# FPV racing quadcopter with propeller guards

**Who and why**
- A regional education authority runs first-person-view racing at secondary schools and buys by open tender.
- Beginners fly in sports halls and on dry fields. They hit walls and land hard, and a broken propeller ends the lesson.

**Goals**
- 200 aircraft a year, with spares for five years after the last delivery.
- A flat wall met from any side touches a guard before a propeller.
- A bump at 1 m/s on one guard breaks nothing. A harder crash may cost a guard.
- Guard change: hand tools only, no soldering, 10 minutes.
- Survives a 0.5 m drop onto its feet.
- Thrust of twice the weight in short bursts and 1.5 times for 20 s, on a full pack.
- 10 minutes of hover on 80% of the pack.
- Camera adjustable from 15° down to 20° up.
- Reports its position, so that a lost aircraft can be found.

**Limits**
- Take-off mass: aim for 950 g with battery.
- Ready to fly, it fits a case compartment of 470 × 440 × 150 mm.
- 5 to 35 °C, no rain.
- Pulling one plug makes it dead.
- Radio units already approved for sale.

**Must fit what the schools own**
- Three-cell 11.1 V, 5,200 mAh pack: 160 × 50 × 35 mm, about 380 g, XT60 plug, 25 mm strap.
- Five-inch propellers, 5 mm bore, hubs 5 to 8 mm high.
- 2.4 GHz transmitters and 5.8 GHz goggles.

**Price**
- 900 dollars an aircraft, without pack. Spare guards must be cheap enough for a school to keep on the shelf.

**Maker**
- A small workshop with machining, moulding, printing, sheet cutting, welding and painting, and its own circuit board line. Suppliers cover castings, composites, springs, magnets, windings and standard hardware.

## Design

**What the walls and the floor ask**

1. **Loads.** My parts sum to about 1.09 kg, over the 950 g aim, so I size for 1.09 kg.
   - Flight: up to 11 N a rotor with a heavy propeller (estimate).
   - Bump: ½ × 1.09 × 1² = 0.55 J on one guard.
   - Drop: 1.09 × 9.81 × 0.5 = 5.3 J on four feet.

**Four propellers round a long battery**

2. **Rotor places.** The motors stand 236 mm apart across and 198 mm along. The pack lies between them, with its sides 30 mm from the propeller discs.

3. **Arms that miss the centre.** The arms lie 32° off the cross axis. Aimed at the centre (40°) and equally long, their roots would end at 21.5, 18 mm, inside the 46 × 56 mm motor controller. At 32° they stop 2.5 mm short of it.

**Guards that touch first**

4. **Arc or ring.** A full ring would stop poles too, but it needs nearly three times the rim, and mass is already over. I take an arc of about 125° on each outer corner. The four together meet a flat wall at any heading.

5. **Two tiers.** The motor lifts the propeller 23 mm above its foot, so a single plate under the motor would let a ledge at that height reach the blades. A second rail stands on four 30 mm posts, just above the blade tips.

6. **The gap.** I estimate that the rail gives 0.33 mm/N. The bump then peaks at √(2 × 0.55 / 0.00033) = 58 N and 19 mm. The rail's inner edge is at radius 87.5 mm and the tips at 63.4, so 24 mm is there and 5 is left.

**An arm that is also a leg**

7. **Plate on edge.** Laid flat, a 12 × 4 mm arm would be nine times softer under thrust and would block more downwash. On edge it also runs down as the leg, which saves a joint. The price is sideways softness: over about 100 mm of free arm, 3 × 71,000 × 64 / 100³ = 13.6 N/mm. The bump's 51 N sideways share bends it about 4 mm, at roughly 130 MPa beside the wire slot. Aluminium 7075-T6 yields near 500.

8. **Root and tip.** Deck and bottom plate hold the root, 30 mm apart. A rotor's 11 N × 120 mm = 1.3 N·m becomes 44 N in each plate's plane. At the tip, two seat plates 14 mm apart make a box under the motor.

**Sheet that the price allows**

9. **FR4 for plates and guards.** Carbon laminate is lighter and stiffer, but costs more on every plate and every spare. Woven glass-epoxy, 1.6 mm thick, comes off the board line, bears about 415 MPa in bending and doesn't shield the aerials. 2 mm sheet would add a quarter to the sheet's mass. For the arms, 4 mm aluminium weighs 11.2 g per 1,000 mm² against 7.8 for 5 mm carbon. I accept that for price, and because it bends where carbon splinters.

**Lift from three cells**

10. **Motor.** Direct drive; a gear would add mass and wear. The 25 × 7 mm stator is wound for 1,900 rpm/V, which gives 60 / (2π × 1,900) = 5 mN·m/A, or 0.18 N·m at 36 A. A heavy propeller takes about 31 A at full throttle, or 0.16 N·m, so the margin is thin. A hover takes about 0.04 against 0.10 rated.

11. **Made round a bought stator.** Complete bought motors would save labour, but a supplier may change them within the five years of spares. One end screw frees the bell from two 684 bearings. Thrust passes from that screw through the lower bearing to a step in the base.

12. **Current.** Four motors could draw 144 A, but an XT60 bears 60 A only briefly. The flight controller must cut back to 60 A within a second and to 30 A after half a minute; the model doesn't hold that limit yet. There is no main fuse, because a blown fuse drops the aircraft. The XT60 is the isolator.

**Nose, top and wiring**

13. **Camera.** It pivots between two cheeks, 14 mm above the bottom plate and 16 mm below the deck. The lens meets the plates at 18° down and 27° up. Light wave springs keep the friction.

14. **Top.** The pack sits 11 mm behind centre to balance the nose, on foam and rubber. Fins flank its tail, with their faces 2.7 mm from it. The nose mount carries the positioning module and the 2.4 GHz aerial; the tail mast carries the 5.8 GHz one. Camera, radios and positioning module are bought units.

15. **Leads.** Each motor's three leads pass over the arm, through its slot and root window, to the board. The plugs of the positioning module and the video transmitter pass through the deck and go in from the bay's open sides. The aircraft's half of the XT60 is tied to an arm on the aerial holder. Left to hang, its loop of lead would stand about 4 mm past the tail guards, where walls would chafe it; it is live and has no fuse, so a short could set the pack alight.

**How each family is made**
- Plates, cheeks, fins, guards: drilled and routed FR4. Square inside corners get reliefs for the router bit.
- Arms: laser-cut 7075-T6, anodised; T-slots take nuts, so no edge is tapped.
- Posts and standoffs: turned 6061-T6, drilled through, tapped.
- Motor bases and bell caps: turned and milled 7075-T6. Rotor rings: turned steel tube. Shafts: turned, hardened and ground 420 steel.
- Feet: moulded TPU. 800 a year spread one small tool, and moulding gives the smooth socket that a push fit needs.
- Nose mount and aerial holder: sintered PA12, whose shapes would each need a tool otherwise.
- Cushion and pad: cut from self-adhesive sheet.
- Two circuit boards: etched and placed in house.

**Assembly and service**
1. Build and balance the bells; build motors and guards.
2. Fit standoffs, stack screws and motor controller to the bottom plate.
3. Drop in the arms. Add seats, motors with guards, and feet; solder the motor leads while the board is open.
4. Fit radios, flight controller and camera, then the deck with its fins.
5. Add cushion, pad, nose mount, mast and aerials, and tie the supply plug to its arm. Test without propellers, then fit propellers and pack. Hold the supply plug while pushing in the pack's plug or pulling it out: at 40 N (estimate), 35 mm from its root, the plug's arm alone would see 40 × 35 / 24.5 = 57 MPa, and PA12 bears about 48. Someone will forget, so before release the arm must grow from 3.5 to 5 mm thick: 40 × 35 / 50 = 28 MPa.

To change a guard, reach the four motor screws through the lower seat plate's slots, lift the motor a few millimetres and slide the guard out. One guard fits all corners.

**Check against the brief**
- 200 a year: only the feet need a mould.
- Five years of spares: the made parts are our own; stators and radio units depend on suppliers, so a stock or a five-year promise must be secured before we bid.
- Mass 950 g: **missed**, about 1,090 g. Aluminium arms and glass sheet account for part of the excess. Carbon for both would win back only that part and raise the price, so I ask the authority: will about 1,090 g do?
- Case: met, 425 × 388 × 129 mm in 470 × 440 × 150.
- Flat wall: met for the propellers, with rims 94.5 mm from the motor axes and tips 63.4. At the tail, the tied supply plug and its lead lie about 37 mm inside the guards, which themselves give about 19 mm in a bump. The leads of the schools' packs still have to be measured: a supply lead longer than about 90 mm could swing back to within 25 mm of the guards. The charging and balance leads hang free. As drawn, the charging lead with its capped plug is about 85 + 26 = 111 mm long, and the guards end 103 mm behind the pack, so it could reach 8 mm past them. Before each flight a rubber band, not in the model yet, must hold all loose lead on top of the pack. Weak spot: poles thinner than 98 mm can enter between the guards at each side, and wider ones at nose and tail. If the halls have such poles, which the authority must tell, the arcs must grow.
- 1 m/s bump: to be tested. A level bump also meets the guard plate, stiffer in its plane than the rail, so its higher peak must first be worked out for arm and spokes. Of the guard's parts, the spokes should break first; the posts reach the blades at about 76 N.
- 0.5 m drop: to be tested.
- Thrust: to be tested. With a light propeller, 4 × 7 N / 10.7 N = 2.6 times the weight; held at 60 A, about (60/20)^⅔ = 2.1 times. After half a minute it falls to about 1.3.
- Hover: to be tested; 5.2 Ah × 0.8 / 20 A = 12.5 minutes.
- Camera: met, 18° down to 27° up.
- Guard change: no soldering; the time is to be tested. An arm change does need its motor leads unsoldered.
- Position report: module fitted; reception, and the report to the pilot through the video overlay, to be tested.
- Pack, strap, one plug: met as drawn, 160 × 50 × 35 mm, 25 mm and one XT60.
- Propellers: met, on a 5 mm shaft; an 8 mm hub and the 7.1 mm nut take 15.1 of its 15.5 mm.
- Radio bands: met; the schools' radio protocol and video system are still to be asked.
- Approved radio units: still to be confirmed with the suppliers.
- Dry use, 5 to 35 °C: to be tested. The bearings are only shielded, so grit is a risk; if it gets in, they need seals.
- Price: not costed; aircraft and spare guard both must be before the bid. FR4 sheet, aluminium arms and one guard for all corners serve it.

design.py (build123d, millimetres) builds the pieces and their assembly, and ends with product, the parts list, where each made piece names the folder of its shop programs. Its other words: bodies: what moves as one, the first standing still; joins: how the copies of a body hold; joints: a tree, each at 0 in the pose drawn; holds_by: the pair that keeps a setting, or hand, or load; stops: copies that meet at the end of a range; cables: drawn only; order: each copy with the way it comes from, and how far; show: about six seconds of the product at work; in_place: wound, tied or threaded where it sits; yearly: how many are made in a year; spec: the ratings, loads, sizes and flows of such a product; drives: what moves each axis; balances: it walks, flies, swims or balances. Part 1 of 2:

FILE: design.py
"""Five-inch FPV quadcopter with upright arms and two-tier propeller guards. The nose points to -y."""

import math

from build123d import *


# Layout
MOTOR_X, MOTOR_Y, ARM_ANGLE = 118, 99, 32
PLATE_T = 1.6  # stock glass-epoxy sheet
ARM_T = 4
GUARD_T = RAIL_T = PLATE_T
FLOOR_Z, BAY_H = 43.5, 30
BOTTOM_Z = FLOOR_Z - PLATE_T
DECK_Z = FLOOR_Z + BAY_H
DECK_TOP = DECK_Z + PLATE_T
SEAT_LOW, SEAT_GAP = 64, 14
SEAT_Z = SEAT_LOW - PLATE_T
SEAT_HIGH = SEAT_LOW + SEAT_GAP
GUARD_Z = SEAT_HIGH + PLATE_T
MOTOR_Z = GUARD_Z + GUARD_T
M2_CLEAR, M25_CLEAR, M3_CLEAR, PRINTED_HOLE = 2.2, 2.7, 3.2, 3.4
SLOT_PLAY, MORTISE_PLAY, PRINT_PLAY = 0.2, 0.3, 0.25
NIP = 0.04  # a cheek stands so much proud of the standoffs at each end
RELIEF_R, TENON_RELIEF_R, LASER_RELIEF_R = 1.1, 0.55, 0.5  # dog-bone corners for router bits of 2 and 1 mm, and for the laser
M3_NUT_AF, M3_NUT_H = 5.5, 2.4  # ISO 4032

# Body plates: the left half of each outline, as x, y and corner radius
NOSE = [(0, -131.5, 5), (24.5, -112, 54)]
BOTTOM_OUTLINE = NOSE + [(24.5, -58, 10), (30.5, -52.5, 2), (38, -40.5, 3), (31, -27, 5), (25, -21, 8), (25, 21, 8), (31, 27, 5), (38, 40.5, 3), (30.5, 52.5, 2), (26.5, 58, 10), (26.5, 109, 4.5)]
DECK_OUTLINE = NOSE + [(24.5, -49, 2), (32.5, -36, 3), (32, -29, 3), (24.5, -27, 2), (24.5, 27, 2), (32, 29, 3), (33, 38, 10), (38, 56, 10), (37.5, 90, 30), (31, 114, 2), (25, 109, 4)]
NOSE_POST, WAIST_POST, TAIL_POST = (18, -102), (27.5, 33), (22, 104)
STANDOFFS = [(side * x, y) for x, y in (NOSE_POST, (WAIST_POST[0], -WAIST_POST[1]), WAIST_POST, TAIL_POST) for side in (1, -1)]
POST_D = 5
POST_TAP_DEPTH = 8
COARSE_PITCH = {2.5: 0.45, 3: 0.5}  # ISO 261
NOSE_SCREW_Y = -124.5
PRESS_NUT_HOLE, PRESS_NUT_L = 4.2, 4  # M3 press-in standoff, flush under the deck to clear the lens
NOSE_WINDOW = [(-13, -69, 3), (0, -94, 6), (13, -69, 3)]
SPARE_HOLES = [(19.5, -92), (20, -55)]
LEAD_SLOT_Y, LEAD_SLOT = -100, (9, 3)  # camera leads
BOTTOM_WINDOWS = [(0, 20, 52), (83, 22, 40)]  # y, width and length; they save weight and let air to motor controller and video transmitter
DECK_WINDOWS = [(-73, 24, 48), (0, 26, 52), (73, 34, 54)]  # they save weight under nose mount and battery, and the first passes the GPS plug
WINDOW_R = 8
WING_SLOT, WING_SLOT_W = ((31, 101.5), (30, 105.5)), 2.6  # behind each fin, along the deck's edge
HARNESS_HOLE, HARNESS_HOLE_D = (29, 58), 8  # passes a four-way JST SH plug of 7 x 2.8
COAX_HOLE, COAX_HOLE_D = (-3.2, -102.5), 2.7

# Arm, as distance from the motor axis and height
ROOT_S, ROOT_SCREW_S, NOTCH_S, TIP_S = -126, -120, -115, 29
TENONS_S, TENON_L = (-11, 13), 6
ARCH_W, ARCH_H = 14, 6
SHIN, SHIN_LEAN, SHIN_W = (-89, 11), 30, 12.5
ARM_HOLES_S, ARM_HOLES_D, ARM_HOLES_Z = (-28, -35, -42, -49), (3, 3.5, 4, 4.5), 72
WIRE_SLOT, WIRE_SLOT_W = ((-58, 71), (-80, 69)), 3.6
EYE, EYE_D = (-96.5, 72), 7
ROOT_WINDOW = [(-113.5, 48.5, 2), (-103.5, 48.5, 3), (-88, 63.5, 1.5), (-113.5, 62, 2)]
ARM_HIDDEN_HOLES = [((-120, 58.5), 6), ((13, 71), 8)]  # centre and diameter, to save weight
SHIN_SLOT, SHIN_SLOT_W = (6.5, 11), 6.5  # inside the foot
LEG_SLOT, LEG_SLOT_W = ((-83.5, 60), (-94.5, 49)), 3
ROOT_TEE, SEAT_TEE = (3.5, 8.8), (2.5, 7)  # T-slots: how deep the nut bears, and how deep the screw may go
NUT_POCKET_H = 3
FOOT = Location(SHIN, SHIN_LEAN)
FOOT_W, TOE_W, FOOT_RIB_W, FOOT_DRAFT, FOOT_TOP = 9.5, 6.8, 2.6, 1.5, 27.5
FOOT_GRIP, BARB_UP, BARB_H = 0.1, 5, 0.35  # a hand pushes the foot on
MOUTH_FLARE, MOUTH_DEPTH = 0.5, 2  # lead-in for the leg
FOOT_CUFF = [(-90, 7.5, 2), (-74.5, 16, 2), (-81.8, 26.8, 0.8), (-101.2, 26.8, 0.8)]
FOOT_OUTLINE = [(-95, 0, 1), (-75, 0, 1), (-74, 5, 1), (-78, 7, 1), (-69, 10, 5), (-66, 17, 4), (-68, 22, 1), (-76, 22, 8), (-81, FOOT_TOP, 1), (-103, FOOT_TOP, 1), (-98.5, 19, 1), (-100.5, 16.5, 0.8), (-95.5, 10, 1), (-98, 8, 0.8), (-93.5, 3.5, 1)]
FOOT_RIBS = [((-96, 22), (-84, 24)), ((-93, 15), (-72, 18)), ((-91, 8), (-76, 12))]
TOE_POCKET, TOE_WEB = [(-91.5, 2.4, 0.6), (-77.5, 2.4, 0.6), (-81.5, 6.2, 2), (-82, 8.4, 0.5), (-91.5, 5.8, 0.8)], 3

# Motor seat and guard
SEAT_OUTLINE = [(-21.5, 13, 4), (-12.5, 11.5, 5), (-7.5, 13.5, 5), (0, 9, 8), (9, 14, 7), (20, 8, 20), (35, 2, 2)]
SEAT_POSTS, SEAT_TIP_HOLE_S = [(-17.5, 8), (-17.5, -8)], 30.5
UPPER_SCREW_S, LOWER_SCREW_S = 23, -18  # one screw draws each seat plate onto the arm's edge
SEAT_BORE = 8
MOTOR_CIRCLE, WIDE_MOTOR_CIRCLE = 16, 19  # the 16 x 16 and 19 x 19 M3 motor feet, measured between opposite holes
MOTOR_ANGLES = (45, 135, 225, 315)
GUARD_R, GUARD_STEP, GUARD_POST_H = 91, 41.5, 30
RAIL_W, RAIL_END_D, SPOKE_W, BRACE_R, GUARD_HUB_R, GUARD_CORNER_R = 7, 8, 6, 41, 14, 1.6
GUARD_ANGLES = [GUARD_STEP * k for k in (-1.5, -0.5, 0.5, 1.5)]

# Motor, measured up from its foot
BASE_D, BASE_H, BASE_FLOOR, BASE_POCKET_D = 31.5, 8, 4, 28
LUGS, LUG_W, LUG_H = 6, 6, 6
BASE_FOOT_D, VENT_CORNER_R = 22, 2.1  # the gaps between the lugs open into the winding's pocket, for air and for the leads
BEARING_BORE, BEARING_D, BEARING_W, BEARING_RING_D, BALL_D = 4, 9, 4, 5.6, 1.3  # bearing 684
BEARING_Z, BEARING_STEP_D, BEARING_PRESS = (2.5, 12), 7.6, 0.01
TUBE_D, SHOULDER_D = 11, 12.5
TUBE_TOP = BEARING_Z[1] + BEARING_W
STATOR_D, STATOR_Z, STATOR_H, TEETH, TOOTH_W, YOKE_D, SHOE_T, SHOE_ANGLE = 25, 9, 7, 12, 2.4, 14, 0.8, 23
COIL_OVER = 2.5
POLES, AIR_GAP, MAGNET_Z, MAGNET_W = 14, 0.2, 8.7, 4.7
BELL_D, RING_Z, RING_TOP = 31, 8.4, 18
RING_T = 1.3  # carries the magnets' flux below the steel's knee
RING_BORE = BELL_D - 2 * RING_T
SPIGOT_Z, SKIRT_BORE, ROOF_Z, SPIGOT_PRESS = 15, 26.4, 19.5, 0.05
MAGNET_TOP, MAGNET_NOTCH_W = 16.4, MAGNET_W + 0.1  # the spigot ends in fingers that space the magnets
CAP_RIM_Z, CAP_TOP_D, CAP_TOP_Z, BOSS_D, PROP_Z = 18.8, 25, 22, 12, 23
CAP_WINDOWS, CAP_SPOKE_W, CAP_WINDOW_R, CAP_CORNER_R = 6, 2.6, (7.5, 13), 1.3
SHAFT_D, SHAFT_PRESS, SHAFT_TOP, THREAD_Z = 5, 0.03, 38.5, 27.5  # M5 propeller shaft, for hubs 5 to 8 high
SHAFT_BORE, SHAFT_BORE_DEPTH = 2, 10
JOURNAL_D, END_PLAY = BEARING_BORE - 0.008, 0.1  # g5: it slides through the bearings, and the bell lifts off when the end screw is out
SHAFT_FOOT = BEARING_Z[0] - END_PLAY
SPACER_D, COLLAR_D, COLLAR_H, END_TAP_DEPTH = 5.4, 7.5, 1, 7
LEAD_IN, GLUE_GAP = 0.3, 0.02
PHASE_LEAD_D, PHASE_LEAD_PITCH, PHASE_LEAD_RISE = 2.3, 2.35, 3  # 18 AWG silicone wire
LEAD_SLEEVE_S, LEAD_SLEEVE_L, LEAD_SLEEVE_T = -19, 12, 0.3

# Drive
VOLTS, RPM_PER_VOLT, TOP_RPM = 11.1, 1900, 19400
RATED_TORQUE, PEAK_TORQUE = 0.1, 0.18
PEAK_AMPS = round(PEAK_TORQUE * RPM_PER_VOLT * math.pi / 30)

# Propeller: each blade row is the radius, the leading edge (y, z), the trailing edge (y, z) and the thickness
HUB_D, HUB_H, HUB_BORE, BLADES, BLADE_LAND, BLADE_CAMBER = 13.5, 8, 5.1, 5, 0.4, 0.06
HUB_CORE_D, HUB_CORE_DEPTH = 1.8, 5
BLADE = [(4.5, 2.2, 6.6, -1.6, 1.2, 2.2), (8, 5.8, 7.4, -1.4, 1, 2.1), (14, 12, 9.2, -0.8, 0.8, 1.7), (24, 17, 10.8, 0.4, 0.8, 1.3), (36, 17.6, 10.3, 0, 1.1, 1), (49, 13.5, 8, -2.4, 1.5, 0.8), (63, 6.7, 5.4, -6.7, 1.7, 0.6)]
NUT_FLANGE_D, NUT_AF, NUT_H = 11.8, 8, 7.1  # DIN 6926 M5

# Rotors: name, side, end, sense seen from above, and where a blade points
ROTORS = [("front right", -1, -1, 1, 43), ("rear left", 1, 1, 1, 43), ("front left", 1, -1, -1, -154), ("rear right", -1, 1, -1, 167)]

# Camera, about its pivot
PIVOT_Y, PIVOT_Z, CAMERA_DIP = -112, 57.5, 10
CAMERA_W, CAMERA_L, CAMERA_TAP = 22, 16, 4.5  # 22 mm FPV camera with M2 brass inserts
WAVE_T, WAVE_FREE = 0.5, 0.8
LENS_D, LENS_NECK_D, LENS_NECK, LENS_REACH = 17.5, 15, 11, 18
CHEEK_TENON_Y, CHEEK_TENON_L = -110, 6
CHEEK_FRONT, CHEEK_BACK, CHEEK_HOLE_RISE, CHEEK_HOLE_D = -118, -105, 10, 4

# Nose mount, measured up from the deck
MOUNT_OUTLINE = [(0, -130, 5), (23.5, -111.5, 52), (23.5, -70.5, 2)]
MOUNT_T, MOUNT_BLEND = 4.5, 1.2
MOUNT_POCKETS, MOUNT_POCKET_DEPTH = [(side * 14.5, -84, 13, 22) for side in (1, -1)] + [(0, -112, 20, 12)], 2.5  # underneath: x, y, width and length
LUG_Y, LUG_FOOT, LUG_TOP_R, LUG_TOP, LUG_MIDDLE_T, LUG_OUTER = -111, 18, 7.5, 20, 3, (4.8, 10)
TOWER_X, TOWER_T, TOWER_Y, TOWER_L, TOWER_H = 13.5, 5, -86.5, 11, 31.5
TOWER_STEP, TOWER_STEP_H = 2.5, 21
T_AERIAL_H, T_AERIAL_L, T_AERIAL_D, T_AERIAL_HUB_D, T_AERIAL_TIP_D, T_AERIAL_TIP_L, CLIP_MOUTH = 26.5, 70, 3.2, 5.5, 3.8, 14, 2.6
GPS_Y, GPS_W, GPS_H, GPS_BOARD_T, GPS_PATCH_T, GPS_WALL, GPS_POCKET, GPS_HOLE_D = -89.5, 18, 10, 4, 4, 2, 2.5, 12

# Tail
FIN_X = 28.5
FIN_OUTLINE = [(102, 81, 8), (112, 91, 40), (136, 107.5, 0.5), (88, 105, 35), (72, 90, 25)]
FIN_FOOT, FIN_TENONS_Y, FIN_SCREW_Y, FIN_TEE, FIN_NUT_POCKET = (67, 102), (72.5, 95), 81, (3.5, 9.5), (7.5, 2.5)
FIN_HOLES = [(109, 98, 4), (115.5, 100.3, 3.5), (121.5, 102.5, 2.5)]
FIN_STAR, FIN_STAR_RAYS = (92, 90), [(15, 6), (85, 5.5), (150, 6), (225, 5), (305, 6)]
MAST_Y, MAST_LEAN, MAST_D, MAST_L, MAST_PLATE_T = 122.5, 18, 8.5, 32, 3.5
MAST_BORE, MAST_GRIP_D, MAST_GRIP_L = 3.5, 2.5, 3  # a ring at the mouth squeezes the aerial's sleeve
MAST = Pos(0, MAST_Y, 0) * Rot(-MAST_LEAN, 0, 0)
WHIP = [(3, 35.5), (6, 46), (3.8, 56)]  # diameter, and where it ends along the mast

# Battery
CUSHION_T, PAD_T, PAD_W, PAD_L, PAD_NOTCH, PAD_WINDOW = 3, 1, 40, 120, 12, (14, 106)
BATTERY_W, BATTERY_H, BATTERY_L, BATTERY_Y, BATTERY_R, SLEEVE_T = 50, 35, 160, 11, 4.5, 0.5
BATTERY_Z = DECK_TOP + CUSHION_T + PAD_T
BATTERY_WINDOW = (40, 25)
CELLS, CELL_L = 3, 148
CELL_T = (BATTERY_H - 2 * SLEEVE_T) / CELLS
LEAD_BOSS = (-16, BATTERY_L / 2, 8)
STRAP_Y, STRAP_W, STRAP_T, STRAP_FLAP_T = 13, 25, 1.2, 2  # it passes round the deck
XT60_H, XT60_W, XT60_L, XT60_GRIP = 15.6, 8.2, 16, 0.05  # XT60 plug
POWER_PLUG = Location((-14, 140, 94)) * Rot(-60, 0, 0) * Rot(0, 90, 0)  # its mouth looks up and forward, and plus lies toward +x
PLUG_REST_T, PLUG_REST_W, PLUG_ARM_W, PLUG_ARM_L, PLUG_TIE_AT = 3, 14, 12, 36.5, 20.5  # the aerial holder's arm keeps plug and leads well inside the guards
CHARGE_PLUG = Location((35, 159, 79)) * Rot(0, 0, 25) * Rot(0, -22, 0) * Rot(0, 0, 25) * Rot(-90, 0, 0)
BALANCE_PLUG = Location((33, 158, 108)) * Rot(0, 0, -50) * Rot(0, -35, 0)

# Electronics bay
STACK_PITCH, STACK_HOLE, BOARD_T = 30.5, 4, 1.6  # 30.5 mm board stack
ESC_W, ESC_L, BOARD_CORNER_R = 46, 56, 3  # room for 24 transistors of 5 x 6
FC_W = 37
PHASE_PADS, SUPPLY_PAD, CAPACITOR_PADS = [(8.9, 26), (21, 8.7), (21, 2.9)], (3.4, 24.5), [(-4.3, 17.4), (-4.3, 20)]
PHASE_HOLE, SUPPLY_HOLE, CAPACITOR_HOLE = 1.8, 4.4, 0.9
LINK_X, CAMERA_SOCKET_X, RECEIVER_SOCKET_X, GPS_SOCKET_Y, VTX_SOCKET_Y = 4, -7, -6.5, -6.5, 3.5  # JST SH sockets
SOCKET_MOUTH_IN, PLUG_OUT, PLUG_H = 0.6, 2, 2.8  # JST SH
GROMMET_D, GROMMET_H = 6.4, 8
GROMMET_Z = [FLOOR_Z + M3_NUT_H + k * GROMMET_H for k in range(3)]
ESC_Z, FC_Z = (z + (GROMMET_H - BOARD_T) / 2 for z in GROMMET_Z[:2])
CAPACITOR_D, CAPACITOR_L, CAPACITOR_Y, TIE_W, TIE_T = 12.5, 25, 50, 2.5, 1
POWER_LEAD_D, POWER_LEAD_RISE = 4, 8  # the two leads lie on the capacitor, under its tie
VTX_Y, VTX_SIZE, RECEIVER_Y, RECEIVER_SIZE = 86, (28, 28, 5), -54, (12, 18, 4)

UP = (Align.CENTER, Align.CENTER, Align.MIN)
DOWN = (Align.CENTER, Align.CENTER, Align.MAX)


def polar(radius, angle):
    return radius * math.cos(math.radians(angle)), radius * math.sin(math.radians(angle))


def square(pitch):
    return [(x * pitch / 2, y * pitch / 2) for x, y in ((1, 1), (-1, 1), (-1, -1), (1, -1))]


def both_sides(half):
    """A whole outline from its left half."""
    return half + [(-x, y, r) for x, y, r in reversed(half) if x]


def rounded(corners):
    """A face through corners of x, y and radius."""
    if sum(a[0] * b[1] - b[0] * a[1] for a, b in zip(corners, corners[1:] + corners[:1])) < 0:
        corners = corners[::-1]
    with BuildSketch() as face:
        Polygon(*[corner[:2] for corner in corners], align=None)
        for x, y, radius in corners:
            if radius:
                fillet(face.vertices().sort_by_distance((x, y, 0))[0], radius)
    return face.sketch


def reliefs(corners, radius=RELIEF_R):
    """Dog-bones in inside corners, each given as x, y and the two directions in which it is open."""
    inset = 0.68 * radius
    with BuildSketch() as face:
        with Locations(*[(x + dx * inset, y + dy * inset) for x, y, dx, dy in corners]):
            Circle(radius)
    return face.sketch


def mortise(length, width):
    """The slot for a tenon. In thin sheet it has a short cross slot at each end, with round ends beyond the tenon's corners."""
    length, width = length + MORTISE_PLAY, width + MORTISE_PLAY
    with BuildSketch() as face:
        Rectangle(length, width)
        if width > 3 * RELIEF_R:
            add(reliefs([(x * length / 2, y * width / 2, -x, -y) for x in (1, -1) for y in (1, -1)]))
        else:
            with Locations(*[(x * (length / 2 - RELIEF_R), 0) for x in (1, -1)]):
                SlotCenterToCenter(width, 2 * RELIEF_R, rotation=90)
    return face.sketch


def tenon_roots(middle, length, level, way):
    return [(middle + side * length / 2, level, side, way) for side in (1, -1)]


def slot_between(start, end, width):
    with BuildSketch() as face:
        SlotCenterPoint(((start[0] + end[0]) / 2, (start[1] + end[1]) / 2), end, width)
    return face.sketch


def tee_slot(nut, depth):
    """The way of a screw into the arm's edge, along +y, and the pocket that keeps its nut from turning."""
    with BuildSketch() as face:
        RectangleRounded(M3_CLEAR, 2 * depth, LASER_RELIEF_R)
        with Locations((0, nut)):
            Rectangle(M3_NUT_AF + SLOT_PLAY, NUT_POCKET_H, align=(Align.CENTER, Align.MIN))
    return face.sketch


def motor_slots():
    """The bore for the end screw, and four slots that take either size of motor foot."""
    with BuildSketch() as face:
        Circle(SEAT_BORE / 2)
        for angle in MOTOR_ANGLES:
            add(slot_between(polar(MOTOR_CIRCLE / 2, angle), polar(WIDE_MOTOR_CIRCLE / 2, angle), M3_CLEAR))
    return face.sketch


def section(points):
    """A half section of radius and height, to revolve about Z."""
    with BuildSketch(Plane.XZ) as face:
        Polygon(*points, align=None)
    return face.sketch


# The motor axes on the floor, each with +x along its arm
ARMS = [Location((side * MOTOR_X, end * MOTOR_Y, 0), math.degrees(math.atan2(end * polar(1, ARM_ANGLE)[1], side * polar(1, ARM_ANGLE)[0]))) for _, side, end, _, _ in ROTORS]
ROOTS = [arm * Pos(ROOT_SCREW_S, 0) for arm in ARMS]
MOTOR_SCREWS = [polar(MOTOR_CIRCLE / 2, angle) for angle in MOTOR_ANGLES]
CHEEK_X = (CAMERA_W + PLATE_T) / 2


def body_plate(outline, windows):
    """What deck and bottom plate share: standoff holes, the arms' notches and screws, the cheeks' slots, and windows along the middle."""
    with BuildSketch() as face:
        add(rounded(both_sides(outline)))
        with Locations(*STANDOFFS, *ROOTS):
            Circle(M3_CLEAR / 2, mode=Mode.SUBTRACT)
        with Locations(*[arm * Pos(NOTCH_S + 20, 0) for arm in ARMS]):
            add(mortise(40, ARM_T), mode=Mode.SUBTRACT)
        with Locations((CHEEK_X, CHEEK_TENON_Y), (-CHEEK_X, CHEEK_TENON_Y)):
            add(mortise(CHEEK_TENON_L, PLATE_T), rotation=90, mode=Mode.SUBTRACT)
        for y, width, length in windows:
            with Locations((0, y)):
                RectangleRounded(width, length, WINDOW_R, mode=Mode.SUBTRACT)
    return face.sketch


def make_bottom_plate():
    with BuildPart() as plate:
        with BuildSketch():
            add(body_plate(BOTTOM_OUTLINE, BOTTOM_WINDOWS))
            add(rounded(NOSE_WINDOW), mode=Mode.SUBTRACT)
            with Locations(*square(STACK_PITCH)):
                Circle(M3_CLEAR / 2, mode=Mode.SUBTRACT)
            with Locations(*[(side * x, y) for x, y in SPARE_HOLES for side in (1, -1)]):
                Circle(M2_CLEAR / 2, mode=Mode.SUBTRACT)
            with Locations((0, LEAD_SLOT_Y)):
                SlotOverall(*LEAD_SLOT, mode=Mode.SUBTRACT)
            with Locations(*[(side * (CAPACITOR_D + TIE_T) / 2, CAPACITOR_Y) for side in (1, -1)]):
                SlotOverall(2 * TIE_W, 2 * RELIEF_R, rotation=90, mode=Mode.SUBTRACT)  # for the capacitor's tie
        extrude(amount=PLATE_T)
    return plate.part


def make_deck():
    with BuildPart() as deck:
        with BuildSketch():
            add(body_plate(DECK_OUTLINE, DECK_WINDOWS))
            with Locations((0, NOSE_SCREW_Y)):
                Circle(PRESS_NUT_HOLE / 2, mode=Mode.SUBTRACT)
            with Locations(HARNESS_HOLE):
                Circle(HARNESS_HOLE_D / 2, mode=Mode.SUBTRACT)
            with Locations(COAX_HOLE):
                Circle(COAX_HOLE_D / 2, mode=Mode.SUBTRACT)
            with Locations(*[(side * FIN_X, y) for y in FIN_TENONS_Y for side in (1, -1)]):
                add(mortise(TENON_L, PLATE_T), rotation=90, mode=Mode.SUBTRACT)
            with Locations((FIN_X, FIN_SCREW_Y), (-FIN_X, FIN_SCREW_Y)):
                Circle(M3_CLEAR / 2, mode=Mode.SUBTRACT)
            for side in (1, -1):
                add(slot_between(*[(side * x, y) for x, y in WING_SLOT], WING_SLOT_W), mode=Mode.SUBTRACT)
        extrude(amount=PLATE_T)
    return deck.part


def shin(length, out=0):
    """The corners of the leg's straight end, inner and outer, so far up from its tip."""
    return [tuple((FOOT * Pos(x, length)).position)[:2] for x in (-out, SHIN_W + out)]


def barb(edge):
    """One edge of the leg, down over the barb that holds the foot, to the tip."""
    return [(*shin(BARB_UP + 1.6)[edge], RELIEF_R), (*shin(BARB_UP, BARB_H)[edge], 0.4), (*shin(BARB_UP - 2.5)[edge], RELIEF_R), (*shin(0)[edge], 2)]


def make_arm():
    low, high = SEAT_LOW, SEAT_HIGH
    with BuildPart() as arm:
        with BuildSketch():
            add(rounded([
                (ROOT_S, FLOOR_Z, 1), (NOTCH_S, FLOOR_Z, 0), (NOTCH_S, BOTTOM_Z - 1, 1), (-107, 39.5, 2), (*shin(24)[0], 25), *barb(0), *barb(1)[::-1], (*shin(30)[1], 10),
                (-74, 62.5, 15), (-30, 66.5, 20), (-22.5, low, 3), (TIP_S, low, 1), (TIP_S, high, 1), (-23, high, 20), (-45, 77, 80),
                (-91, 77, 12), (-99, 80, 6), (-107, 77, 6), (NOTCH_S, 77, 1), (NOTCH_S, DECK_Z, 0), (ROOT_S, DECK_Z, 1)]))
            with Locations(*[(s, (SEAT_LOW + SEAT_HIGH) / 2) for s in TENONS_S]):
                RectangleRounded(TENON_L, SEAT_GAP + 2 * PLATE_T - SLOT_PLAY, 0.5)
            roots = [corner for s in TENONS_S for level, way in ((low, -1), (high, 1)) for corner in tenon_roots(s, TENON_L, level, way)]
            add(reliefs(roots + [(NOTCH_S, FLOOR_Z, -1, -1), (NOTCH_S, DECK_Z, -1, 1)], LASER_RELIEF_R), mode=Mode.SUBTRACT)
            with Locations((0, SEAT_LOW)):
                RectangleRounded(ARCH_W, 2 * ARCH_H, 4, mode=Mode.SUBTRACT)
            with Locations(Location((ROOT_SCREW_S, FLOOR_Z)), Location((ROOT_SCREW_S, DECK_Z), 180)):
                add(tee_slot(*ROOT_TEE), mode=Mode.SUBTRACT)
            with Locations(Location((LOWER_SCREW_S, low)), Location((UPPER_SCREW_S, high), 180)):
                add(tee_slot(*SEAT_TEE), mode=Mode.SUBTRACT)
            for centre, d in [*zip([(s, ARM_HOLES_Z) for s in ARM_HOLES_S], ARM_HOLES_D), (EYE, EYE_D), *ARM_HIDDEN_HOLES]:
                with Locations(centre):
                    Circle(d / 2, mode=Mode.SUBTRACT)
            add(slot_between(*WIRE_SLOT, WIRE_SLOT_W), mode=Mode.SUBTRACT)
            add(slot_between(*LEG_SLOT, LEG_SLOT_W), mode=Mode.SUBTRACT)
            add(rounded(ROOT_WINDOW), mode=Mode.SUBTRACT)
            add(FOOT * slot_between(*[(SHIN_W / 2, up) for up in SHIN_SLOT], SHIN_SLOT_W), mode=Mode.SUBTRACT)
        extrude(amount=ARM_T)
    return arm.part


def foot_socket():
    """The room for the leg in the foot, and its flared mouth, both running on past the foot's top."""
    thickness, slant = ARM_T - FOOT_GRIP, math.cos(math.radians(SHIN_LEAN))

    def mouth(level, flare):
        middle = (level - (FOOT * Pos(SHIN_W / 2, 0)).position.Y) / slant
        with BuildSketch(Plane((SHIN_W / 2, middle, 0), (*polar(1, -SHIN_LEAN), 0), (*polar(1, 90 - SHIN_LEAN), 0))) as face:
            Rectangle((SHIN_W + 2 * flare) / slant, thickness + 2 * flare)
        return face.sketch

    with BuildPart() as socket:
        extrude(rounded([(0, 0, 1), (SHIN_W, 0, 1), (SHIN_W, 30, 0), (0, 30, 0)]), amount=thickness / 2, both=True)
        loft([mouth(FOOT_TOP - MOUTH_DEPTH, 0), mouth(FOOT_TOP, MOUTH_FLARE)])
        extrude(mouth(FOOT_TOP, MOUTH_FLARE), amount=30, dir=(0, 1, 0))
    return socket.part


def make_foot():
    with BuildPart() as foot:
        for face, width in [(rounded(FOOT_OUTLINE), TOE_W), (rounded(FOOT_CUFF), FOOT_W), *[(slot_between(*rib, FOOT_RIB_W), FOOT_W + 1.6) for rib in FOOT_RIBS]]:
            with BuildPart(mode=Mode.PRIVATE) as layer:
                extrude(FOOT.inverse() * face, amount=width / 2, dir=(0, 0, 1))
                draft(layer.faces() - layer.faces().filter_by(Plane.XY), Plane.XY, FOOT_DRAFT)
            add(layer.part)
        with BuildPart(mode=Mode.PRIVATE) as pocket:
            extrude(Pos(0, 0, TOE_WEB / 2) * FOOT.inverse() * rounded(TOE_POCKET), amount=FOOT_W / 2, dir=(0, 0, 1))
            draft(pocket.faces() - pocket.faces().filter_by(Plane.XY), Plane.XY.offset(TOE_WEB / 2), -FOOT_DRAFT)
        add(pocket.part, mode=Mode.SUBTRACT)
        mirror(about=Plane.XY)
        add(foot_socket(), mode=Mode.SUBTRACT)
    return foot.part


def make_seat_plate():
    with BuildPart() as seat:
        with BuildSketch():
            add(rounded(SEAT_OUTLINE + [(x, -y, r) for x, y, r in reversed(SEAT_OUTLINE)]))
            add(motor_slots(), mode=Mode.SUBTRACT)
            with Locations(*SEAT_POSTS, (UPPER_SCREW_S, 0), (LOWER_SCREW_S, 0)):
                Circle(M3_CLEAR / 2, mode=Mode.SUBTRACT)
            with Locations((SEAT_TIP_HOLE_S, 0)):
                Circle(M2_CLEAR / 2, mode=Mode.SUBTRACT)
            with Locations(*[(s, 0) for s in TENONS_S]):
                add(mortise(TENON_L, ARM_T), mode=Mode.SUBTRACT)
        extrude(amount=PLATE_T)
    return seat.part


def guard_sector():
    with BuildSketch() as face:
        Circle(GUARD_R + RAIL_W / 2)
        add(rounded([(0, 0, 0), *[(*polar(2 * GUARD_R, angle), 0) for angle in GUARD_ANGLES]]), mode=Mode.INTERSECT)
    return face.sketch


def window(inner, outer, start, end, spoke, corner):
    """The opening between two radii and two spokes."""
    with BuildSketch() as face:
        Circle(outer)
        Circle(inner, mode=Mode.SUBTRACT)
        for angle, side in ((start, 1), (end, -1)):
            with Locations(Rot(0, 0, angle) * Pos(0, side * (spoke / 2 + outer))):
                Rectangle(3 * outer, 2 * outer, mode=Mode.INTERSECT)
        fillet([v for v in face.vertices() if abs(v.Y) > 1e-6], corner)
    return face.sketch


def make_guard_plate():
    with BuildPart() as guard:
        with BuildSketch() as face:
            add(guard_sector())
            for angle in (GUARD_ANGLES[0], GUARD_ANGLES[-1]):
                add(slot_between((0, 0), polar(GUARD_R, angle), RAIL_W))
            Circle(GUARD_HUB_R)
            fillet([v for v in face.vertices() if abs(math.hypot(v.X, v.Y) - GUARD_HUB_R) < 1e-3 and abs(v.Y) > 1], 2 * GUARD_CORNER_R)
            for start, end in zip(GUARD_ANGLES, GUARD_ANGLES[1:]):
                for inner, outer in ((GUARD_HUB_R + 1.5, BRACE_R - SPOKE_W / 2), (BRACE_R + SPOKE_W / 2, GUARD_R - RAIL_W / 2)):
                    add(window(inner, outer, start, end, SPOKE_W, GUARD_CORNER_R), mode=Mode.SUBTRACT)
            add(motor_slots(), mode=Mode.SUBTRACT)
            with Locations(*[polar(GUARD_R, angle) for angle in GUARD_ANGLES]):
                Circle(M25_CLEAR / 2, mode=Mode.SUBTRACT)
        extrude(amount=GUARD_T)
    return guard.part


def make_guard_rail():
    with BuildPart() as rail:
        with BuildSketch() as face:
            add(guard_sector())
            Circle(GUARD_R - RAIL_W / 2, mode=Mode.SUBTRACT)
            with Locations(polar(GUARD_R, GUARD_ANGLES[0]), polar(GUARD_R, GUARD_ANGLES[-1])):
                Circle(RAIL_END_D / 2)
            fillet([v for v in face.vertices() if abs(abs(math.hypot(v.X, v.Y) - GUARD_R) - RAIL_W / 2) < 1e-3 and abs(v.Y) > 1], 2 * GUARD_CORNER_R)
            with Locations(*[polar(GUARD_R, angle) for angle in GUARD_ANGLES]):
                Circle(M25_CLEAR / 2, mode=Mode.SUBTRACT)
        extrude(amount=RAIL_T)
    return rail.part


def make_cheek():
    low, high = FLOOR_Z - NIP, DECK_Z + NIP
    with BuildPart() as cheek:
        with BuildSketch():
            add(rounded([(CHEEK_FRONT, low, 1.5), (CHEEK_BACK + 1, low, 0.5), (CHEEK_BACK - 1, PIVOT_Z, 30), (CHEEK_BACK + 1, high, 0.5), (CHEEK_FRONT, high, 1.5),
                         (CHEEK_FRONT + 1.5, PIVOT_Z + 3, 30), (CHEEK_FRONT - 2, FLOOR_Z + 6, 6)]))
            with Locations((CHEEK_TENON_Y, (FLOOR_Z + DECK_Z) / 2)):
                RectangleRounded(CHEEK_TENON_L, BAY_H + 2 * PLATE_T - SLOT_PLAY, 0.5)
            add(reliefs(tenon_roots(CHEEK_TENON_Y, CHEEK_TENON_L, low, -1) + tenon_roots(CHEEK_TENON_Y, CHEEK_TENON_L, high, 1), TENON_RELIEF_R), mode=Mode.SUBTRACT)
            with Locations((PIVOT_Y, PIVOT_Z)):
                Circle(M2_CLEAR / 2, mode=Mode.SUBTRACT)
                with Locations((0, CHEEK_HOLE_RISE)):
                    Circle(CHEEK_HOLE_D / 2, mode=Mode.SUBTRACT)
                with Locations((0, -6)):
                    SlotOverall(6, 2.4, mode=Mode.SUBTRACT)
        extrude(amount=PLATE_T)
    return cheek.part


def make_fin():
    with BuildPart() as fin:
        with BuildSketch() as face:
            add(rounded([(FIN_FOOT[0], DECK_TOP, 0), (FIN_FOOT[1], DECK_TOP, 0), *FIN_OUTLINE]))
            with Locations(*[(y, DECK_TOP) for y in FIN_TENONS_Y]):
                RectangleRounded(TENON_L, 2 * PLATE_T - SLOT_PLAY, 0.5)
            add(reliefs([corner for y in FIN_TENONS_Y for corner in tenon_roots(y, TENON_L, DECK_TOP, -1)], TENON_RELIEF_R), mode=Mode.SUBTRACT)
            with Locations((FIN_SCREW_Y, DECK_TOP)):
                SlotOverall(2 * FIN_TEE[1], M3_CLEAR, rotation=90, mode=Mode.SUBTRACT)
                with Locations((0, FIN_TEE[0])):
                    SlotOverall(*FIN_NUT_POCKET, align=(Align.CENTER, Align.MIN), mode=Mode.SUBTRACT)
            for y, z, d in FIN_HOLES:
                with Locations((y, z)):
                    Circle(d / 2, mode=Mode.SUBTRACT)
            with Locations(FIN_STAR):
                for angle, reach in FIN_STAR_RAYS:
                    add(slot_between((0, 0), polar(reach, angle), 2 * RELIEF_R), mode=Mode.SUBTRACT)
        extrude(amount=PLATE_T)
    return fin.part


def post(length, thread, depth):
    """A round post, tapped at both ends, or right through. The tap drill runs through it, to save weight"""
    with BuildPart() as part:
        Cylinder(POST_D / 2, length, align=UP)
        chamfer(part.edges().filter_by(GeomType.CIRCLE), 0.2)
        Cylinder((thread - COARSE_PITCH[thread]) / 2, length, align=UP, mode=Mode.SUBTRACT)
        Cylinder(thread / 2, depth, align=UP, mode=Mode.SUBTRACT)
        with Locations((0, 0, length)):
            Cylinder(thread / 2, depth, align=DOWN, mode=Mode.SUBTRACT)
    return part.part


def make_standoff():
    return post(BAY_H, 3, POST_TAP_DEPTH)


def make_seat_post():
    return post(SEAT_GAP, 3, SEAT_GAP)


def make_guard_post():
    return post(GUARD_POST_H, 2.5, POST_TAP_DEPTH)


def base_vent():
    return window(BASE_FOOT_D / 2, BASE_D / 2 + VENT_CORNER_R + 0.5, -180 / LUGS, 180 / LUGS, LUG_W, VENT_CORNER_R)


def make_motor_base():
    seat, step, c = (BEARING_D - BEARING_PRESS) / 2, BEARING_STEP_D / 2, LEAD_IN
    with BuildPart() as base:
        revolve(section([
            (seat + c, 0), (BASE_D / 2 - 1, 0), (BASE_D / 2, 1), (BASE_D / 2, BASE_H), (BASE_POCKET_D / 2, BASE_H), (BASE_POCKET_D / 2, BASE_FLOOR), (SHOULDER_D / 2, BASE_FLOOR),
            (SHOULDER_D / 2, STATOR_Z), (TUBE_D / 2, STATOR_Z), (TUBE_D / 2, TUBE_TOP - c), (TUBE_D / 2 - c, TUBE_TOP), (seat + c, TUBE_TOP), (seat, TUBE_TOP - c), (seat, BEARING_Z[1]),
            (step, BEARING_Z[1]), (step, BEARING_Z[0] + BEARING_W), (seat, BEARING_Z[0] + BEARING_W), (seat, c)]), Axis.Z)
        with BuildSketch():
            with PolarLocations(0, LUGS):
                add(base_vent())
        extrude(amount=LUG_H, mode=Mode.SUBTRACT)
        with Locations(*MOTOR_SCREWS):
            Cylinder(3 / 2, BASE_FLOOR, align=UP, mode=Mode.SUBTRACT)
    return base.part


def cap_window():
    return window(*CAP_WINDOW_R, -180 / CAP_WINDOWS, 180 / CAP_WINDOWS, CAP_SPOKE_W, CAP_CORNER_R)


def make_bell_cap():
    spigot, c = (RING_BORE + SPIGOT_PRESS) / 2, LEAD_IN
    with BuildPart() as cap:
        revolve(section([
            (SHAFT_D / 2 + c, ROOF_Z), (SKIRT_BORE / 2, ROOF_Z), (SKIRT_BORE / 2, SPIGOT_Z), (spigot - c, SPIGOT_Z), (spigot, SPIGOT_Z + c), (spigot, RING_TOP), (BELL_D / 2, RING_TOP),
            (BELL_D / 2, CAP_RIM_Z), (CAP_TOP_D / 2, CAP_TOP_Z), (BOSS_D / 2, CAP_TOP_Z), (BOSS_D / 2, PROP_Z), (SHAFT_D / 2, PROP_Z), (SHAFT_D / 2, ROOF_Z + c)]), Axis.Z)
        with BuildSketch():
            with PolarLocations(0, CAP_WINDOWS):
                add(cap_window())
        extrude(amount=PROP_Z, mode=Mode.SUBTRACT)
        with PolarLocations(SKIRT_BORE / 2, POLES):
            Box(MAGNET_NOTCH_W, MAGNET_NOTCH_W, MAGNET_TOP, align=UP, mode=Mode.SUBTRACT)
    return cap.part


def make_rotor_ring():
    with BuildPart() as ring:
        revolve(section([(RING_BORE / 2, RING_Z), (BELL_D / 2, RING_Z), (BELL_D / 2, RING_TOP), (RING_BORE / 2 + LEAD_IN, RING_TOP), (RING_BORE / 2, RING_TOP - LEAD_IN)]), Axis.Z)
    return ring.part


def make_shaft():
    foot, collar, c = SHAFT_FOOT, ROOF_Z - COLLAR_H, LEAD_IN
    journal, seat = JOURNAL_D / 2, (SHAFT_D + SHAFT_PRESS) / 2
    with BuildPart() as shaft:
        revolve(section([
            (0, foot + END_TAP_DEPTH), (1, foot + END_TAP_DEPTH), (1, foot), (journal - c, foot), (journal, foot + c), (journal, TUBE_TOP), (SPACER_D / 2, TUBE_TOP), (SPACER_D / 2, collar),
            (COLLAR_D / 2, collar), (COLLAR_D / 2, ROOF_Z), (seat, ROOF_Z), (seat, PROP_Z), (SHAFT_D / 2, PROP_Z), (SHAFT_D / 2, SHAFT_TOP - 0.5), (SHAFT_D / 2 - 0.5, SHAFT_TOP), (0, SHAFT_TOP)]), Axis.Z)
        with Locations((0, 0, SHAFT_TOP)):
            Cylinder(SHAFT_BORE / 2, SHAFT_BORE_DEPTH, align=DOWN, mode=Mode.SUBTRACT)
    return shaft.part


def blended(upright):
    """What stands on the nose mount's plate, with a fillet round its root."""
    with BuildPart() as part:
        Box(4 * MOTOR_X, 4 * MOTOR_Y, MOUNT_T, align=UP)
        add(upright)
        fillet(part.faces().filter_by(Plane.XY).sort_by(SortBy.AREA)[-2].inner_wires()[0].edges(), MOUNT_BLEND)
        split(bisect_by=Plane.XY.offset(MOUNT_T))
    return part.part

def make_nose_mount():
    with BuildPart() as mount:
        extrude(rounded(both_sides(MOUNT_OUTLINE)), amount=MOUNT_T)
        fillet(mount.edges().group_by(Axis.Z)[-1], 1.2)
        for x, y, width, length in MOUNT_POCKETS:
            with Locations((x, y, 0)):
                add(module(width, length, MOUNT_POCKET_DEPTH, 3), mode=Mode.SUBTRACT)
        for left, right in ((-LUG_OUTER[1], -LUG_OUTER[0]), (-LUG_MIDDLE_T / 2, LUG_MIDDLE_T / 2), LUG_OUTER):
            with BuildPart(mode=Mode.PRIVATE) as lug:
                with BuildSketch(Plane.YZ.offset(left)):
                    add(rounded([(LUG_Y - LUG_FOOT / 2, 1, 0), (LUG_Y + LUG_FOOT / 2, 1, 0), (LUG_Y + LUG_TOP_R, LUG_TOP, LUG_TOP_R), (LUG_Y - LUG_TOP_R, LUG_TOP, LUG_TOP_R)]))
                extrude(amount=right - left)
                fillet([e for e in lug.edges().filter_by(Plane.YZ) if e.center().Z > 2], 1)
            add(blended(lug.part))
        add(blended(Pos(0, GPS_Y, 0) * module(GPS_W + 2 * GPS_WALL, GPS_W + 2 * GPS_WALL, GPS_H + GPS_POCKET, GPS_WALL)))
        with BuildPart(mode=Mode.PRIVATE) as tower:
            front, back = -TOWER_L / 2, TOWER_L / 2
            with BuildSketch(Plane.YZ):
                add(rounded([(front, 0, 0), (back + TOWER_STEP, 0, 0), (back + TOWER_STEP, TOWER_STEP_H - TOWER_STEP, 2.5), (back, TOWER_STEP_H, 2.5), (back, TOWER_H, 2.5), (front, TOWER_H, 2.5)]))
            extrude(amount=TOWER_T / 2, both=True)
            fillet([e for e in tower.edges().filter_by(Plane.YZ) if e.center().Z > 1 and abs(e.center().X) > 1], 1)
            with BuildSketch(Plane.YZ):
                with Locations((0, T_AERIAL_H)):
                    Circle(T_AERIAL_D / 2)
                    Rectangle(CLIP_MOUTH, TOWER_H, align=(Align.CENTER, Align.MIN))
            extrude(amount=TOWER_T, both=True, mode=Mode.SUBTRACT)
        with Locations((TOWER_X - 0.1, TOWER_Y, 0), (0.1 - TOWER_X, TOWER_Y, 0)):
            add(blended(tower.part))
        with Locations((0, GPS_Y, GPS_H)):
            Box(GPS_W + 2 * PRINT_PLAY, GPS_W + 2 * PRINT_PLAY, GPS_POCKET, align=UP, mode=Mode.SUBTRACT)
            Cylinder(GPS_HOLE_D / 2, GPS_H, align=DOWN, mode=Mode.SUBTRACT)
        with Locations(*STANDOFFS[:2], (0, NOSE_SCREW_Y)):
            Cylinder(PRINTED_HOLE / 2, MOUNT_T, align=UP, mode=Mode.SUBTRACT)
        with Locations((0, NOSE_SCREW_Y)):
            Cylinder(PRESS_NUT_HOLE / 2 + PRINT_PLAY, PRESS_NUT_L - PLATE_T + PRINT_PLAY, align=UP, mode=Mode.SUBTRACT)
        with Locations(COAX_HOLE):
            Cylinder(COAX_HOLE_D / 2, MOUNT_T + MOUNT_BLEND, align=UP, mode=Mode.SUBTRACT)
    return mount.part


def make_aerial_holder():
    x, y = TAIL_POST
    with BuildPart() as holder:
        with Locations(MAST * Pos(0, 0, -MAST_D)):
            Cylinder(MAST_D / 2, MAST_L + MAST_D, align=UP)
        fillet(holder.edges().filter_by(GeomType.CIRCLE).sort_by(Axis.Z)[-1], 1.2)
        split(bisect_by=Plane.XY)
        extrude(rounded(both_sides([(x + 4.5, y - 5, 3), (x + 4.5, y + 4.5, 3), (12, y + 6, 8), (6, MAST_Y + 7, 5)])), amount=MAST_PLATE_T)
        with BuildSketch(Plane.YZ):
            Polygon((y - 2, 0), (MAST_Y, 0), (MAST_Y + polar(18, 90 - MAST_LEAN)[0], polar(18, 90 - MAST_LEAN)[1]), (y - 2, MAST_PLATE_T), align=None)  # gusset
        extrude(amount=1.5, both=True)
        rest = Pos(0, 0, -DECK_TOP) * POWER_PLUG
        with Locations((rest.position.X, y + 3, 0)):
            Box(PLUG_ARM_W, PLUG_ARM_L, MAST_PLATE_T, align=(Align.CENTER, Align.MIN, Align.MIN))
        with Locations(rest * Pos(XT60_W / 2, XT60_L, 0)):
            Box(PLUG_REST_T, PLUG_REST_W, PLUG_REST_W, align=(Align.MIN, Align.CENTER, Align.CENTER))
        with Locations(MAST):
            Cylinder(MAST_GRIP_D / 2, 3 * MAST_L, mode=Mode.SUBTRACT)
            Cylinder(MAST_BORE / 2, 2 * (MAST_L - MAST_GRIP_L), mode=Mode.SUBTRACT)
        with Locations(*STANDOFFS[-2:]):
            Cylinder(PRINTED_HOLE / 2, MAST_PLATE_T, align=UP, mode=Mode.SUBTRACT)
    return holder.part


def pad(thickness):
    """A frame under the battery, notched so that a driver reaches the arm screws."""
    with BuildPart() as part:
        with BuildSketch():
            RectangleRounded(PAD_W, PAD_L, 4)
            RectangleRounded(*PAD_WINDOW, 4, mode=Mode.SUBTRACT)
            with Locations(*[(root.position.X + math.copysign(PAD_NOTCH / 2, root.position.X), root.position.Y - BATTERY_Y) for root in ROOTS]):
                RectangleRounded(1.7 * PAD_NOTCH, PAD_NOTCH + 2, 3, mode=Mode.SUBTRACT)
        extrude(amount=thickness)
    return part.part


def make_cushion():
    """Lifts the battery clear of the arm screws' heads."""
    return pad(CUSHION_T)


def make_battery_pad():
    return pad(PAD_T)


def stack_board(width, length):
    with BuildPart() as board:
        with BuildSketch():
            RectangleRounded(width, length, BOARD_CORNER_R)
            with Locations(*square(STACK_PITCH)):
                Circle(STACK_HOLE / 2, mode=Mode.SUBTRACT)
        extrude(amount=BOARD_T)
    return board.part


def make_motor_controller():
    phases = [(side * x, end * y) for x, y in PHASE_PADS for side, end in square(2)]
    with BuildPart() as board:
        add(stack_board(ESC_W, ESC_L))
        for spots, d in ((phases, PHASE_HOLE), ([SUPPLY_PAD, (-SUPPLY_PAD[0], SUPPLY_PAD[1])], SUPPLY_HOLE), (CAPACITOR_PADS, CAPACITOR_HOLE)):
            with Locations(*spots):
                Cylinder(d / 2, BOARD_T, align=UP, mode=Mode.SUBTRACT)
    return board.part


def make_flight_controller():
    return stack_board(FC_W, FC_W)


# Bought parts


def button_screw(d, length):
    """ISO 7380."""
    head, height, key = {2.5: (4.7, 1.4, 1.5), 3: (5.7, 1.65, 2)}[d]
    with BuildPart() as screw:
        with BuildSketch(Plane.XZ):
            with BuildLine():
                Polyline((0.45 * d, height), (0, height), (0, -length), (0.4 * d, -length), (d / 2, 0.1 * d - length), (d / 2, 0), (head / 2, 0), (head / 2, 0.15 * height))
                RadiusArc((head / 2, 0.15 * height), (0.45 * d, height), -0.5 * head)
            make_face()
        revolve(axis=Axis.Z)
        with BuildSketch(Plane.XY.offset(height)):
            RegularPolygon(key / 2, 6, major_radius=False)
        extrude(amount=-0.65 * height, mode=Mode.SUBTRACT)
    return screw.part


def cap_screw_m2(length):
    """ISO 4762."""
    with BuildPart() as screw:
        Cylinder(1.9, 2, align=UP)
        chamfer(screw.edges().sort_by(Axis.Z)[-1], 0.15)
        Cylinder(1, length, align=DOWN)
        with BuildSketch(Plane.XY.offset(2)):
            RegularPolygon(0.75, 6, major_radius=False)
        extrude(amount=-1.1, mode=Mode.SUBTRACT)
    return screw.part


def tube(outer, bore, height):
    with BuildPart() as part:
        Cylinder(outer / 2, height, align=UP)
        Cylinder(bore / 2, height, align=UP, mode=Mode.SUBTRACT)
    return part.part


def bearing_ring(outer, bore, ball, mode):
    with BuildPart() as ring:
        add(tube(outer, bore, BEARING_W))
        with Locations((0, 0, BEARING_W / 2)):
            Torus((BEARING_BORE + BEARING_D) / 4, ball / 2, mode=mode)
    return ring.part


def make_nut_m3():
    with BuildPart() as nut:
        with BuildSketch():
            RegularPolygon(M3_NUT_AF / 2, 6, major_radius=False)
            Circle(1.5, mode=Mode.SUBTRACT)
        extrude(amount=M3_NUT_H)
    return nut.part


def make_lock_nut_m3():
    """ISO 10511."""
    with BuildPart() as nut:
        add(make_nut_m3())
        add(tube(5.2, 3, 4))
        fillet(nut.edges().group_by(Axis.Z)[-1].sort_by(SortBy.LENGTH)[-1], 0.5)
    return nut.part


def camber_line(row):
    """Points of y and z along the middle of a blade's section, from the trailing edge to the leading edge, each with the blade's height there."""
    _, lead_y, lead_z, trail_y, trail_z, thickness = row
    chord = math.hypot(lead_y - trail_y, lead_z - trail_z)
    slant = chord / (lead_y - trail_y)
    return [(trail_y + (lead_y - trail_y) * f, trail_z + (lead_z - trail_z) * f + BLADE_CAMBER * chord * 4 * f * (1 - f), slant * (BLADE_LAND + (thickness - BLADE_LAND) * full))
            for f, full in ((0, 0), (0.25, 0.65), (0.5, 0.97), (0.75, 0.88), (1, 0))]


def blade_section(row):
    upper, lower = ([(y, z + side * height / 2) for y, z, height in camber_line(row)] for side in (1, -1))
    with BuildSketch(Plane.YZ.offset(row[0])) as face:
        with BuildLine():
            Spline(*upper, periodic=False)
            Line(upper[-1], lower[-1])
            Spline(*lower[::-1], periodic=False)
            Line(lower[0], upper[0])
        make_face()
    return face.sketch


def make_propeller_ccw():
    with BuildPart() as blade:
        loft([blade_section(row) for row in BLADE])
    with BuildPart() as propeller:
        Cylinder(HUB_D / 2, HUB_H, align=UP, rotation=(0, 0, 45))
        with PolarLocations(0, BLADES):
            add(blade.part)
        Cylinder(HUB_BORE / 2, HUB_H, align=UP, mode=Mode.SUBTRACT)
        with Locations((0, 0, HUB_H)), PolarLocations((HUB_D + HUB_BORE) / 4, BLADES):
            Cylinder(HUB_CORE_D / 2, HUB_CORE_DEPTH, align=DOWN, mode=Mode.SUBTRACT)
    return propeller.part


def make_propeller_cw():
    with BuildPart() as propeller:
        add(mirror(make_propeller_ccw(), Plane.XZ, mode=Mode.PRIVATE))
    return propeller.part


def make_prop_nut():
    with BuildPart() as nut:
        revolve(section([(0, 0), (NUT_FLANGE_D / 2, 0), (NUT_FLANGE_D / 2, 1), (NUT_AF / 2 - 0.1, 1.9), (NUT_AF / 2 - 0.1, NUT_H - 0.7), (NUT_AF / 2 - 0.8, NUT_H), (0, NUT_H)]), Axis.Z)
        with BuildSketch():
            RegularPolygon(NUT_AF / 2, 6, major_radius=False)
        extrude(amount=4.8)
        Cylinder(SHAFT_D / 2, NUT_H, align=UP, mode=Mode.SUBTRACT)
    return nut.part


def make_stator_core():
    with BuildPart() as core:
        with BuildSketch():
            Circle(YOKE_D / 2)
            with PolarLocations(0, TEETH):
                Rectangle(STATOR_D / 2 - SHOE_T / 2, TOOTH_W, align=(Align.MIN, Align.CENTER))
                SlotArc(Edge.make_circle((STATOR_D - SHOE_T) / 2, start_angle=2 - SHOE_ANGLE / 2, end_angle=SHOE_ANGLE / 2 - 2), SHOE_T)
            Circle(TUBE_D / 2 + GLUE_GAP, mode=Mode.SUBTRACT)
        extrude(amount=STATOR_H)
    return core.part


def make_winding():
    with BuildPart() as coil:
        for radius, width in ((YOKE_D / 2 + 0.2, 3.5), (STATOR_D / 2 - SHOE_T - 0.4, 5.4)):
            with BuildSketch(Plane.YZ.offset(radius)):
                with Locations((0, STATOR_H / 2)):
                    RectangleRounded(width, STATOR_H + 2 * COIL_OVER - 0.4, 1.6)
        loft()
        Box(STATOR_D, TOOTH_W, STATOR_H, align=(Align.MIN, Align.CENTER, Align.MIN), mode=Mode.SUBTRACT)
    with BuildPart() as winding:
        with Locations((0, 0, -COIL_OVER)):
            add(tube(YOKE_D + 3, YOKE_D + 1, 1))
        with PolarLocations(0, TEETH):
            add(coil.part)
    return winding.part


def make_magnet():
    inner, outer = STATOR_D / 2 + AIR_GAP, RING_BORE / 2 - GLUE_GAP
    with BuildPart() as magnet:
        with BuildSketch(Plane.XY.offset(MAGNET_Z)):
            with Locations(Rot(0, 0, 180)):
                Circle(outer)
                Circle(inner, mode=Mode.SUBTRACT)
            Rectangle(RING_BORE, MAGNET_W, align=(Align.MIN, Align.CENTER), mode=Mode.INTERSECT)
        extrude(amount=MAGNET_TOP - MAGNET_Z)
    return magnet.part


def make_lead_sleeve():
    """Heat-shrink tube round a motor's three leads."""
    width = 2 * PHASE_LEAD_PITCH + PHASE_LEAD_D
    with BuildPart() as sleeve:
        with BuildSketch(Plane.YZ):
            SlotOverall(width + 2 * LEAD_SLEEVE_T, PHASE_LEAD_D + 2 * LEAD_SLEEVE_T)
            SlotOverall(width, PHASE_LEAD_D, mode=Mode.SUBTRACT)
        extrude(amount=-LEAD_SLEEVE_L)
    return sleeve.part


def make_grommet():
    low, high = (GROMMET_H - BOARD_T) / 2, (GROMMET_H + BOARD_T) / 2
    with BuildPart() as grommet:
        revolve(section([(1.5, 0), (2.4, 0), (GROMMET_D / 2, low - 1), (GROMMET_D / 2, low), (STACK_HOLE / 2, low), (STACK_HOLE / 2, high), (GROMMET_D / 2, high), (GROMMET_D / 2, high + 1), (2.4, GROMMET_H), (1.5, GROMMET_H)]), Axis.Z)
    return grommet.part


def make_camera():
    with BuildPart() as camera:
        with BuildSketch(Plane.XZ):
            RectangleRounded(CAMERA_W, CAMERA_W, 4)
        extrude(amount=CAMERA_L / 2, both=True)
        fillet(camera.edges().filter_by(Plane.XZ), 1.5)
        with Locations((CAMERA_W / 2, 0, 0), (-CAMERA_W / 2, 0, 0)):
            Cylinder(1, 2 * CAMERA_TAP, rotation=(0, 90, 0), mode=Mode.SUBTRACT)
    return camera.part


def make_lens():
    with BuildPart() as lens:
        with BuildSketch():
            with BuildLine():
                Polyline((0, 0.7 - LENS_REACH), (0, -CAMERA_L / 2), (LENS_NECK_D / 2 + 1, -CAMERA_L / 2), (LENS_NECK_D / 2 + 1, 1 - LENS_NECK), (LENS_NECK_D / 2, 1 - LENS_NECK), (LENS_NECK_D / 2, -LENS_NECK),
                         (LENS_D / 2, -LENS_NECK - 1), (LENS_D / 2, -LENS_REACH), (LENS_D / 2 - 1.2, -LENS_REACH), (LENS_D / 2 - 2.7, 2 - LENS_REACH))
                TangentArc((0, 0.7 - LENS_REACH), (LENS_D / 2 - 2.7, 2 - LENS_REACH), tangent=(1, 0))
            make_face()
        revolve(axis=Axis.Y)
    return lens.part


def module(width, length, height, corner=1):
    with BuildPart() as part:
        with BuildSketch():
            RectangleRounded(width, length, corner)
        extrude(amount=height)
    return part.part


def make_gps_patch():
    with BuildPart() as patch:
        add(module(GPS_W, GPS_W, GPS_PATCH_T, 2))
        add(module(GPS_W - 3, GPS_W - 3, GPS_PATCH_T + 0.1, 1.5))
        Cylinder(2, GPS_PATCH_T + 0.5, align=UP)
    return patch.part


def make_t_aerial():
    with BuildPart() as aerial:
        Cylinder(T_AERIAL_D / 2, T_AERIAL_L - 2, rotation=(0, 90, 0))
        with Locations(*[(side * (T_AERIAL_L - T_AERIAL_TIP_L) / 2, 0, 0) for side in (1, -1)]):
            Cylinder(T_AERIAL_TIP_D / 2, T_AERIAL_TIP_L, rotation=(0, 90, 0))
        ends = aerial.edges().filter_by(GeomType.CIRCLE).group_by(Axis.X)
        fillet(ends[0] + ends[-1], 1.2)
        for side in (1, -1):
            Cone(T_AERIAL_HUB_D / 2, T_AERIAL_TIP_D / 2, TOWER_X - TOWER_T / 2 - 0.5, rotation=(0, side * 90, 0), align=UP)
        Cylinder(1.5, 7, rotation=(90, 0, 0), align=UP)
    return aerial.part


def make_whip_aerial():
    with BuildPart() as aerial:
        start = 4
        for d, end in WHIP:
            with Locations((0, 0, start)):
                Cylinder(d / 2, end - start, align=UP)
            start = end
        fillet([e for e in aerial.edges().filter_by(GeomType.CIRCLE) if e.radius > 2], 0.9)
        fillet(aerial.edges().filter_by(GeomType.CIRCLE).sort_by(Axis.Z)[-1], 1.2)
    return aerial.part


def battery_block(inset):
    with BuildPart() as block:
        with BuildSketch(Plane.XZ):
            RectangleRounded(BATTERY_W - 2 * inset, BATTERY_H - 2 * inset, BATTERY_R - inset)
        extrude(amount=BATTERY_L / 2 - inset, both=True)
        fillet(block.edges().filter_by(Plane.XZ), 3 - inset)
    return block.part


def make_battery_sleeve():
    with BuildPart() as sleeve:
        add(battery_block(0))
        with BuildPart(mode=Mode.PRIVATE) as boss:
            Box(16, 18, 15)
            fillet(boss.edges(), 4)
        with Locations(LEAD_BOSS):
            add(boss.part)
        add(battery_block(SLEEVE_T), mode=Mode.SUBTRACT)
        with BuildSketch(Plane.XZ):
            RectangleRounded(*BATTERY_WINDOW, 6)
        extrude(amount=BATTERY_L, mode=Mode.SUBTRACT)
    return sleeve.part


def make_cells():
    with BuildPart() as cells:
        with BuildSketch(Plane.XZ):
            with GridLocations(0, CELL_T, 1, CELLS):
                RectangleRounded(BATTERY_W - 2 * SLEEVE_T, CELL_T, BATTERY_R)
        extrude(amount=CELL_L / 2, both=True)
    return cells.part


def make_pack_end():
    """The taped foam block at each end of the cells."""
    with BuildPart() as end:
        with BuildSketch(Plane.XZ):
            RectangleRounded(BATTERY_W - 6, BATTERY_H - 6, 4)
        extrude(amount=(BATTERY_L - CELL_L) / 2 - SLEEVE_T)
        with BuildSketch(Plane.XZ.offset((BATTERY_L - CELL_L) / 2 - SLEEVE_T)):
            with GridLocations(3, 0, 12, 1):
                Rectangle(0.6, BATTERY_H)
        extrude(amount=-0.3, mode=Mode.SUBTRACT)
    return end.part
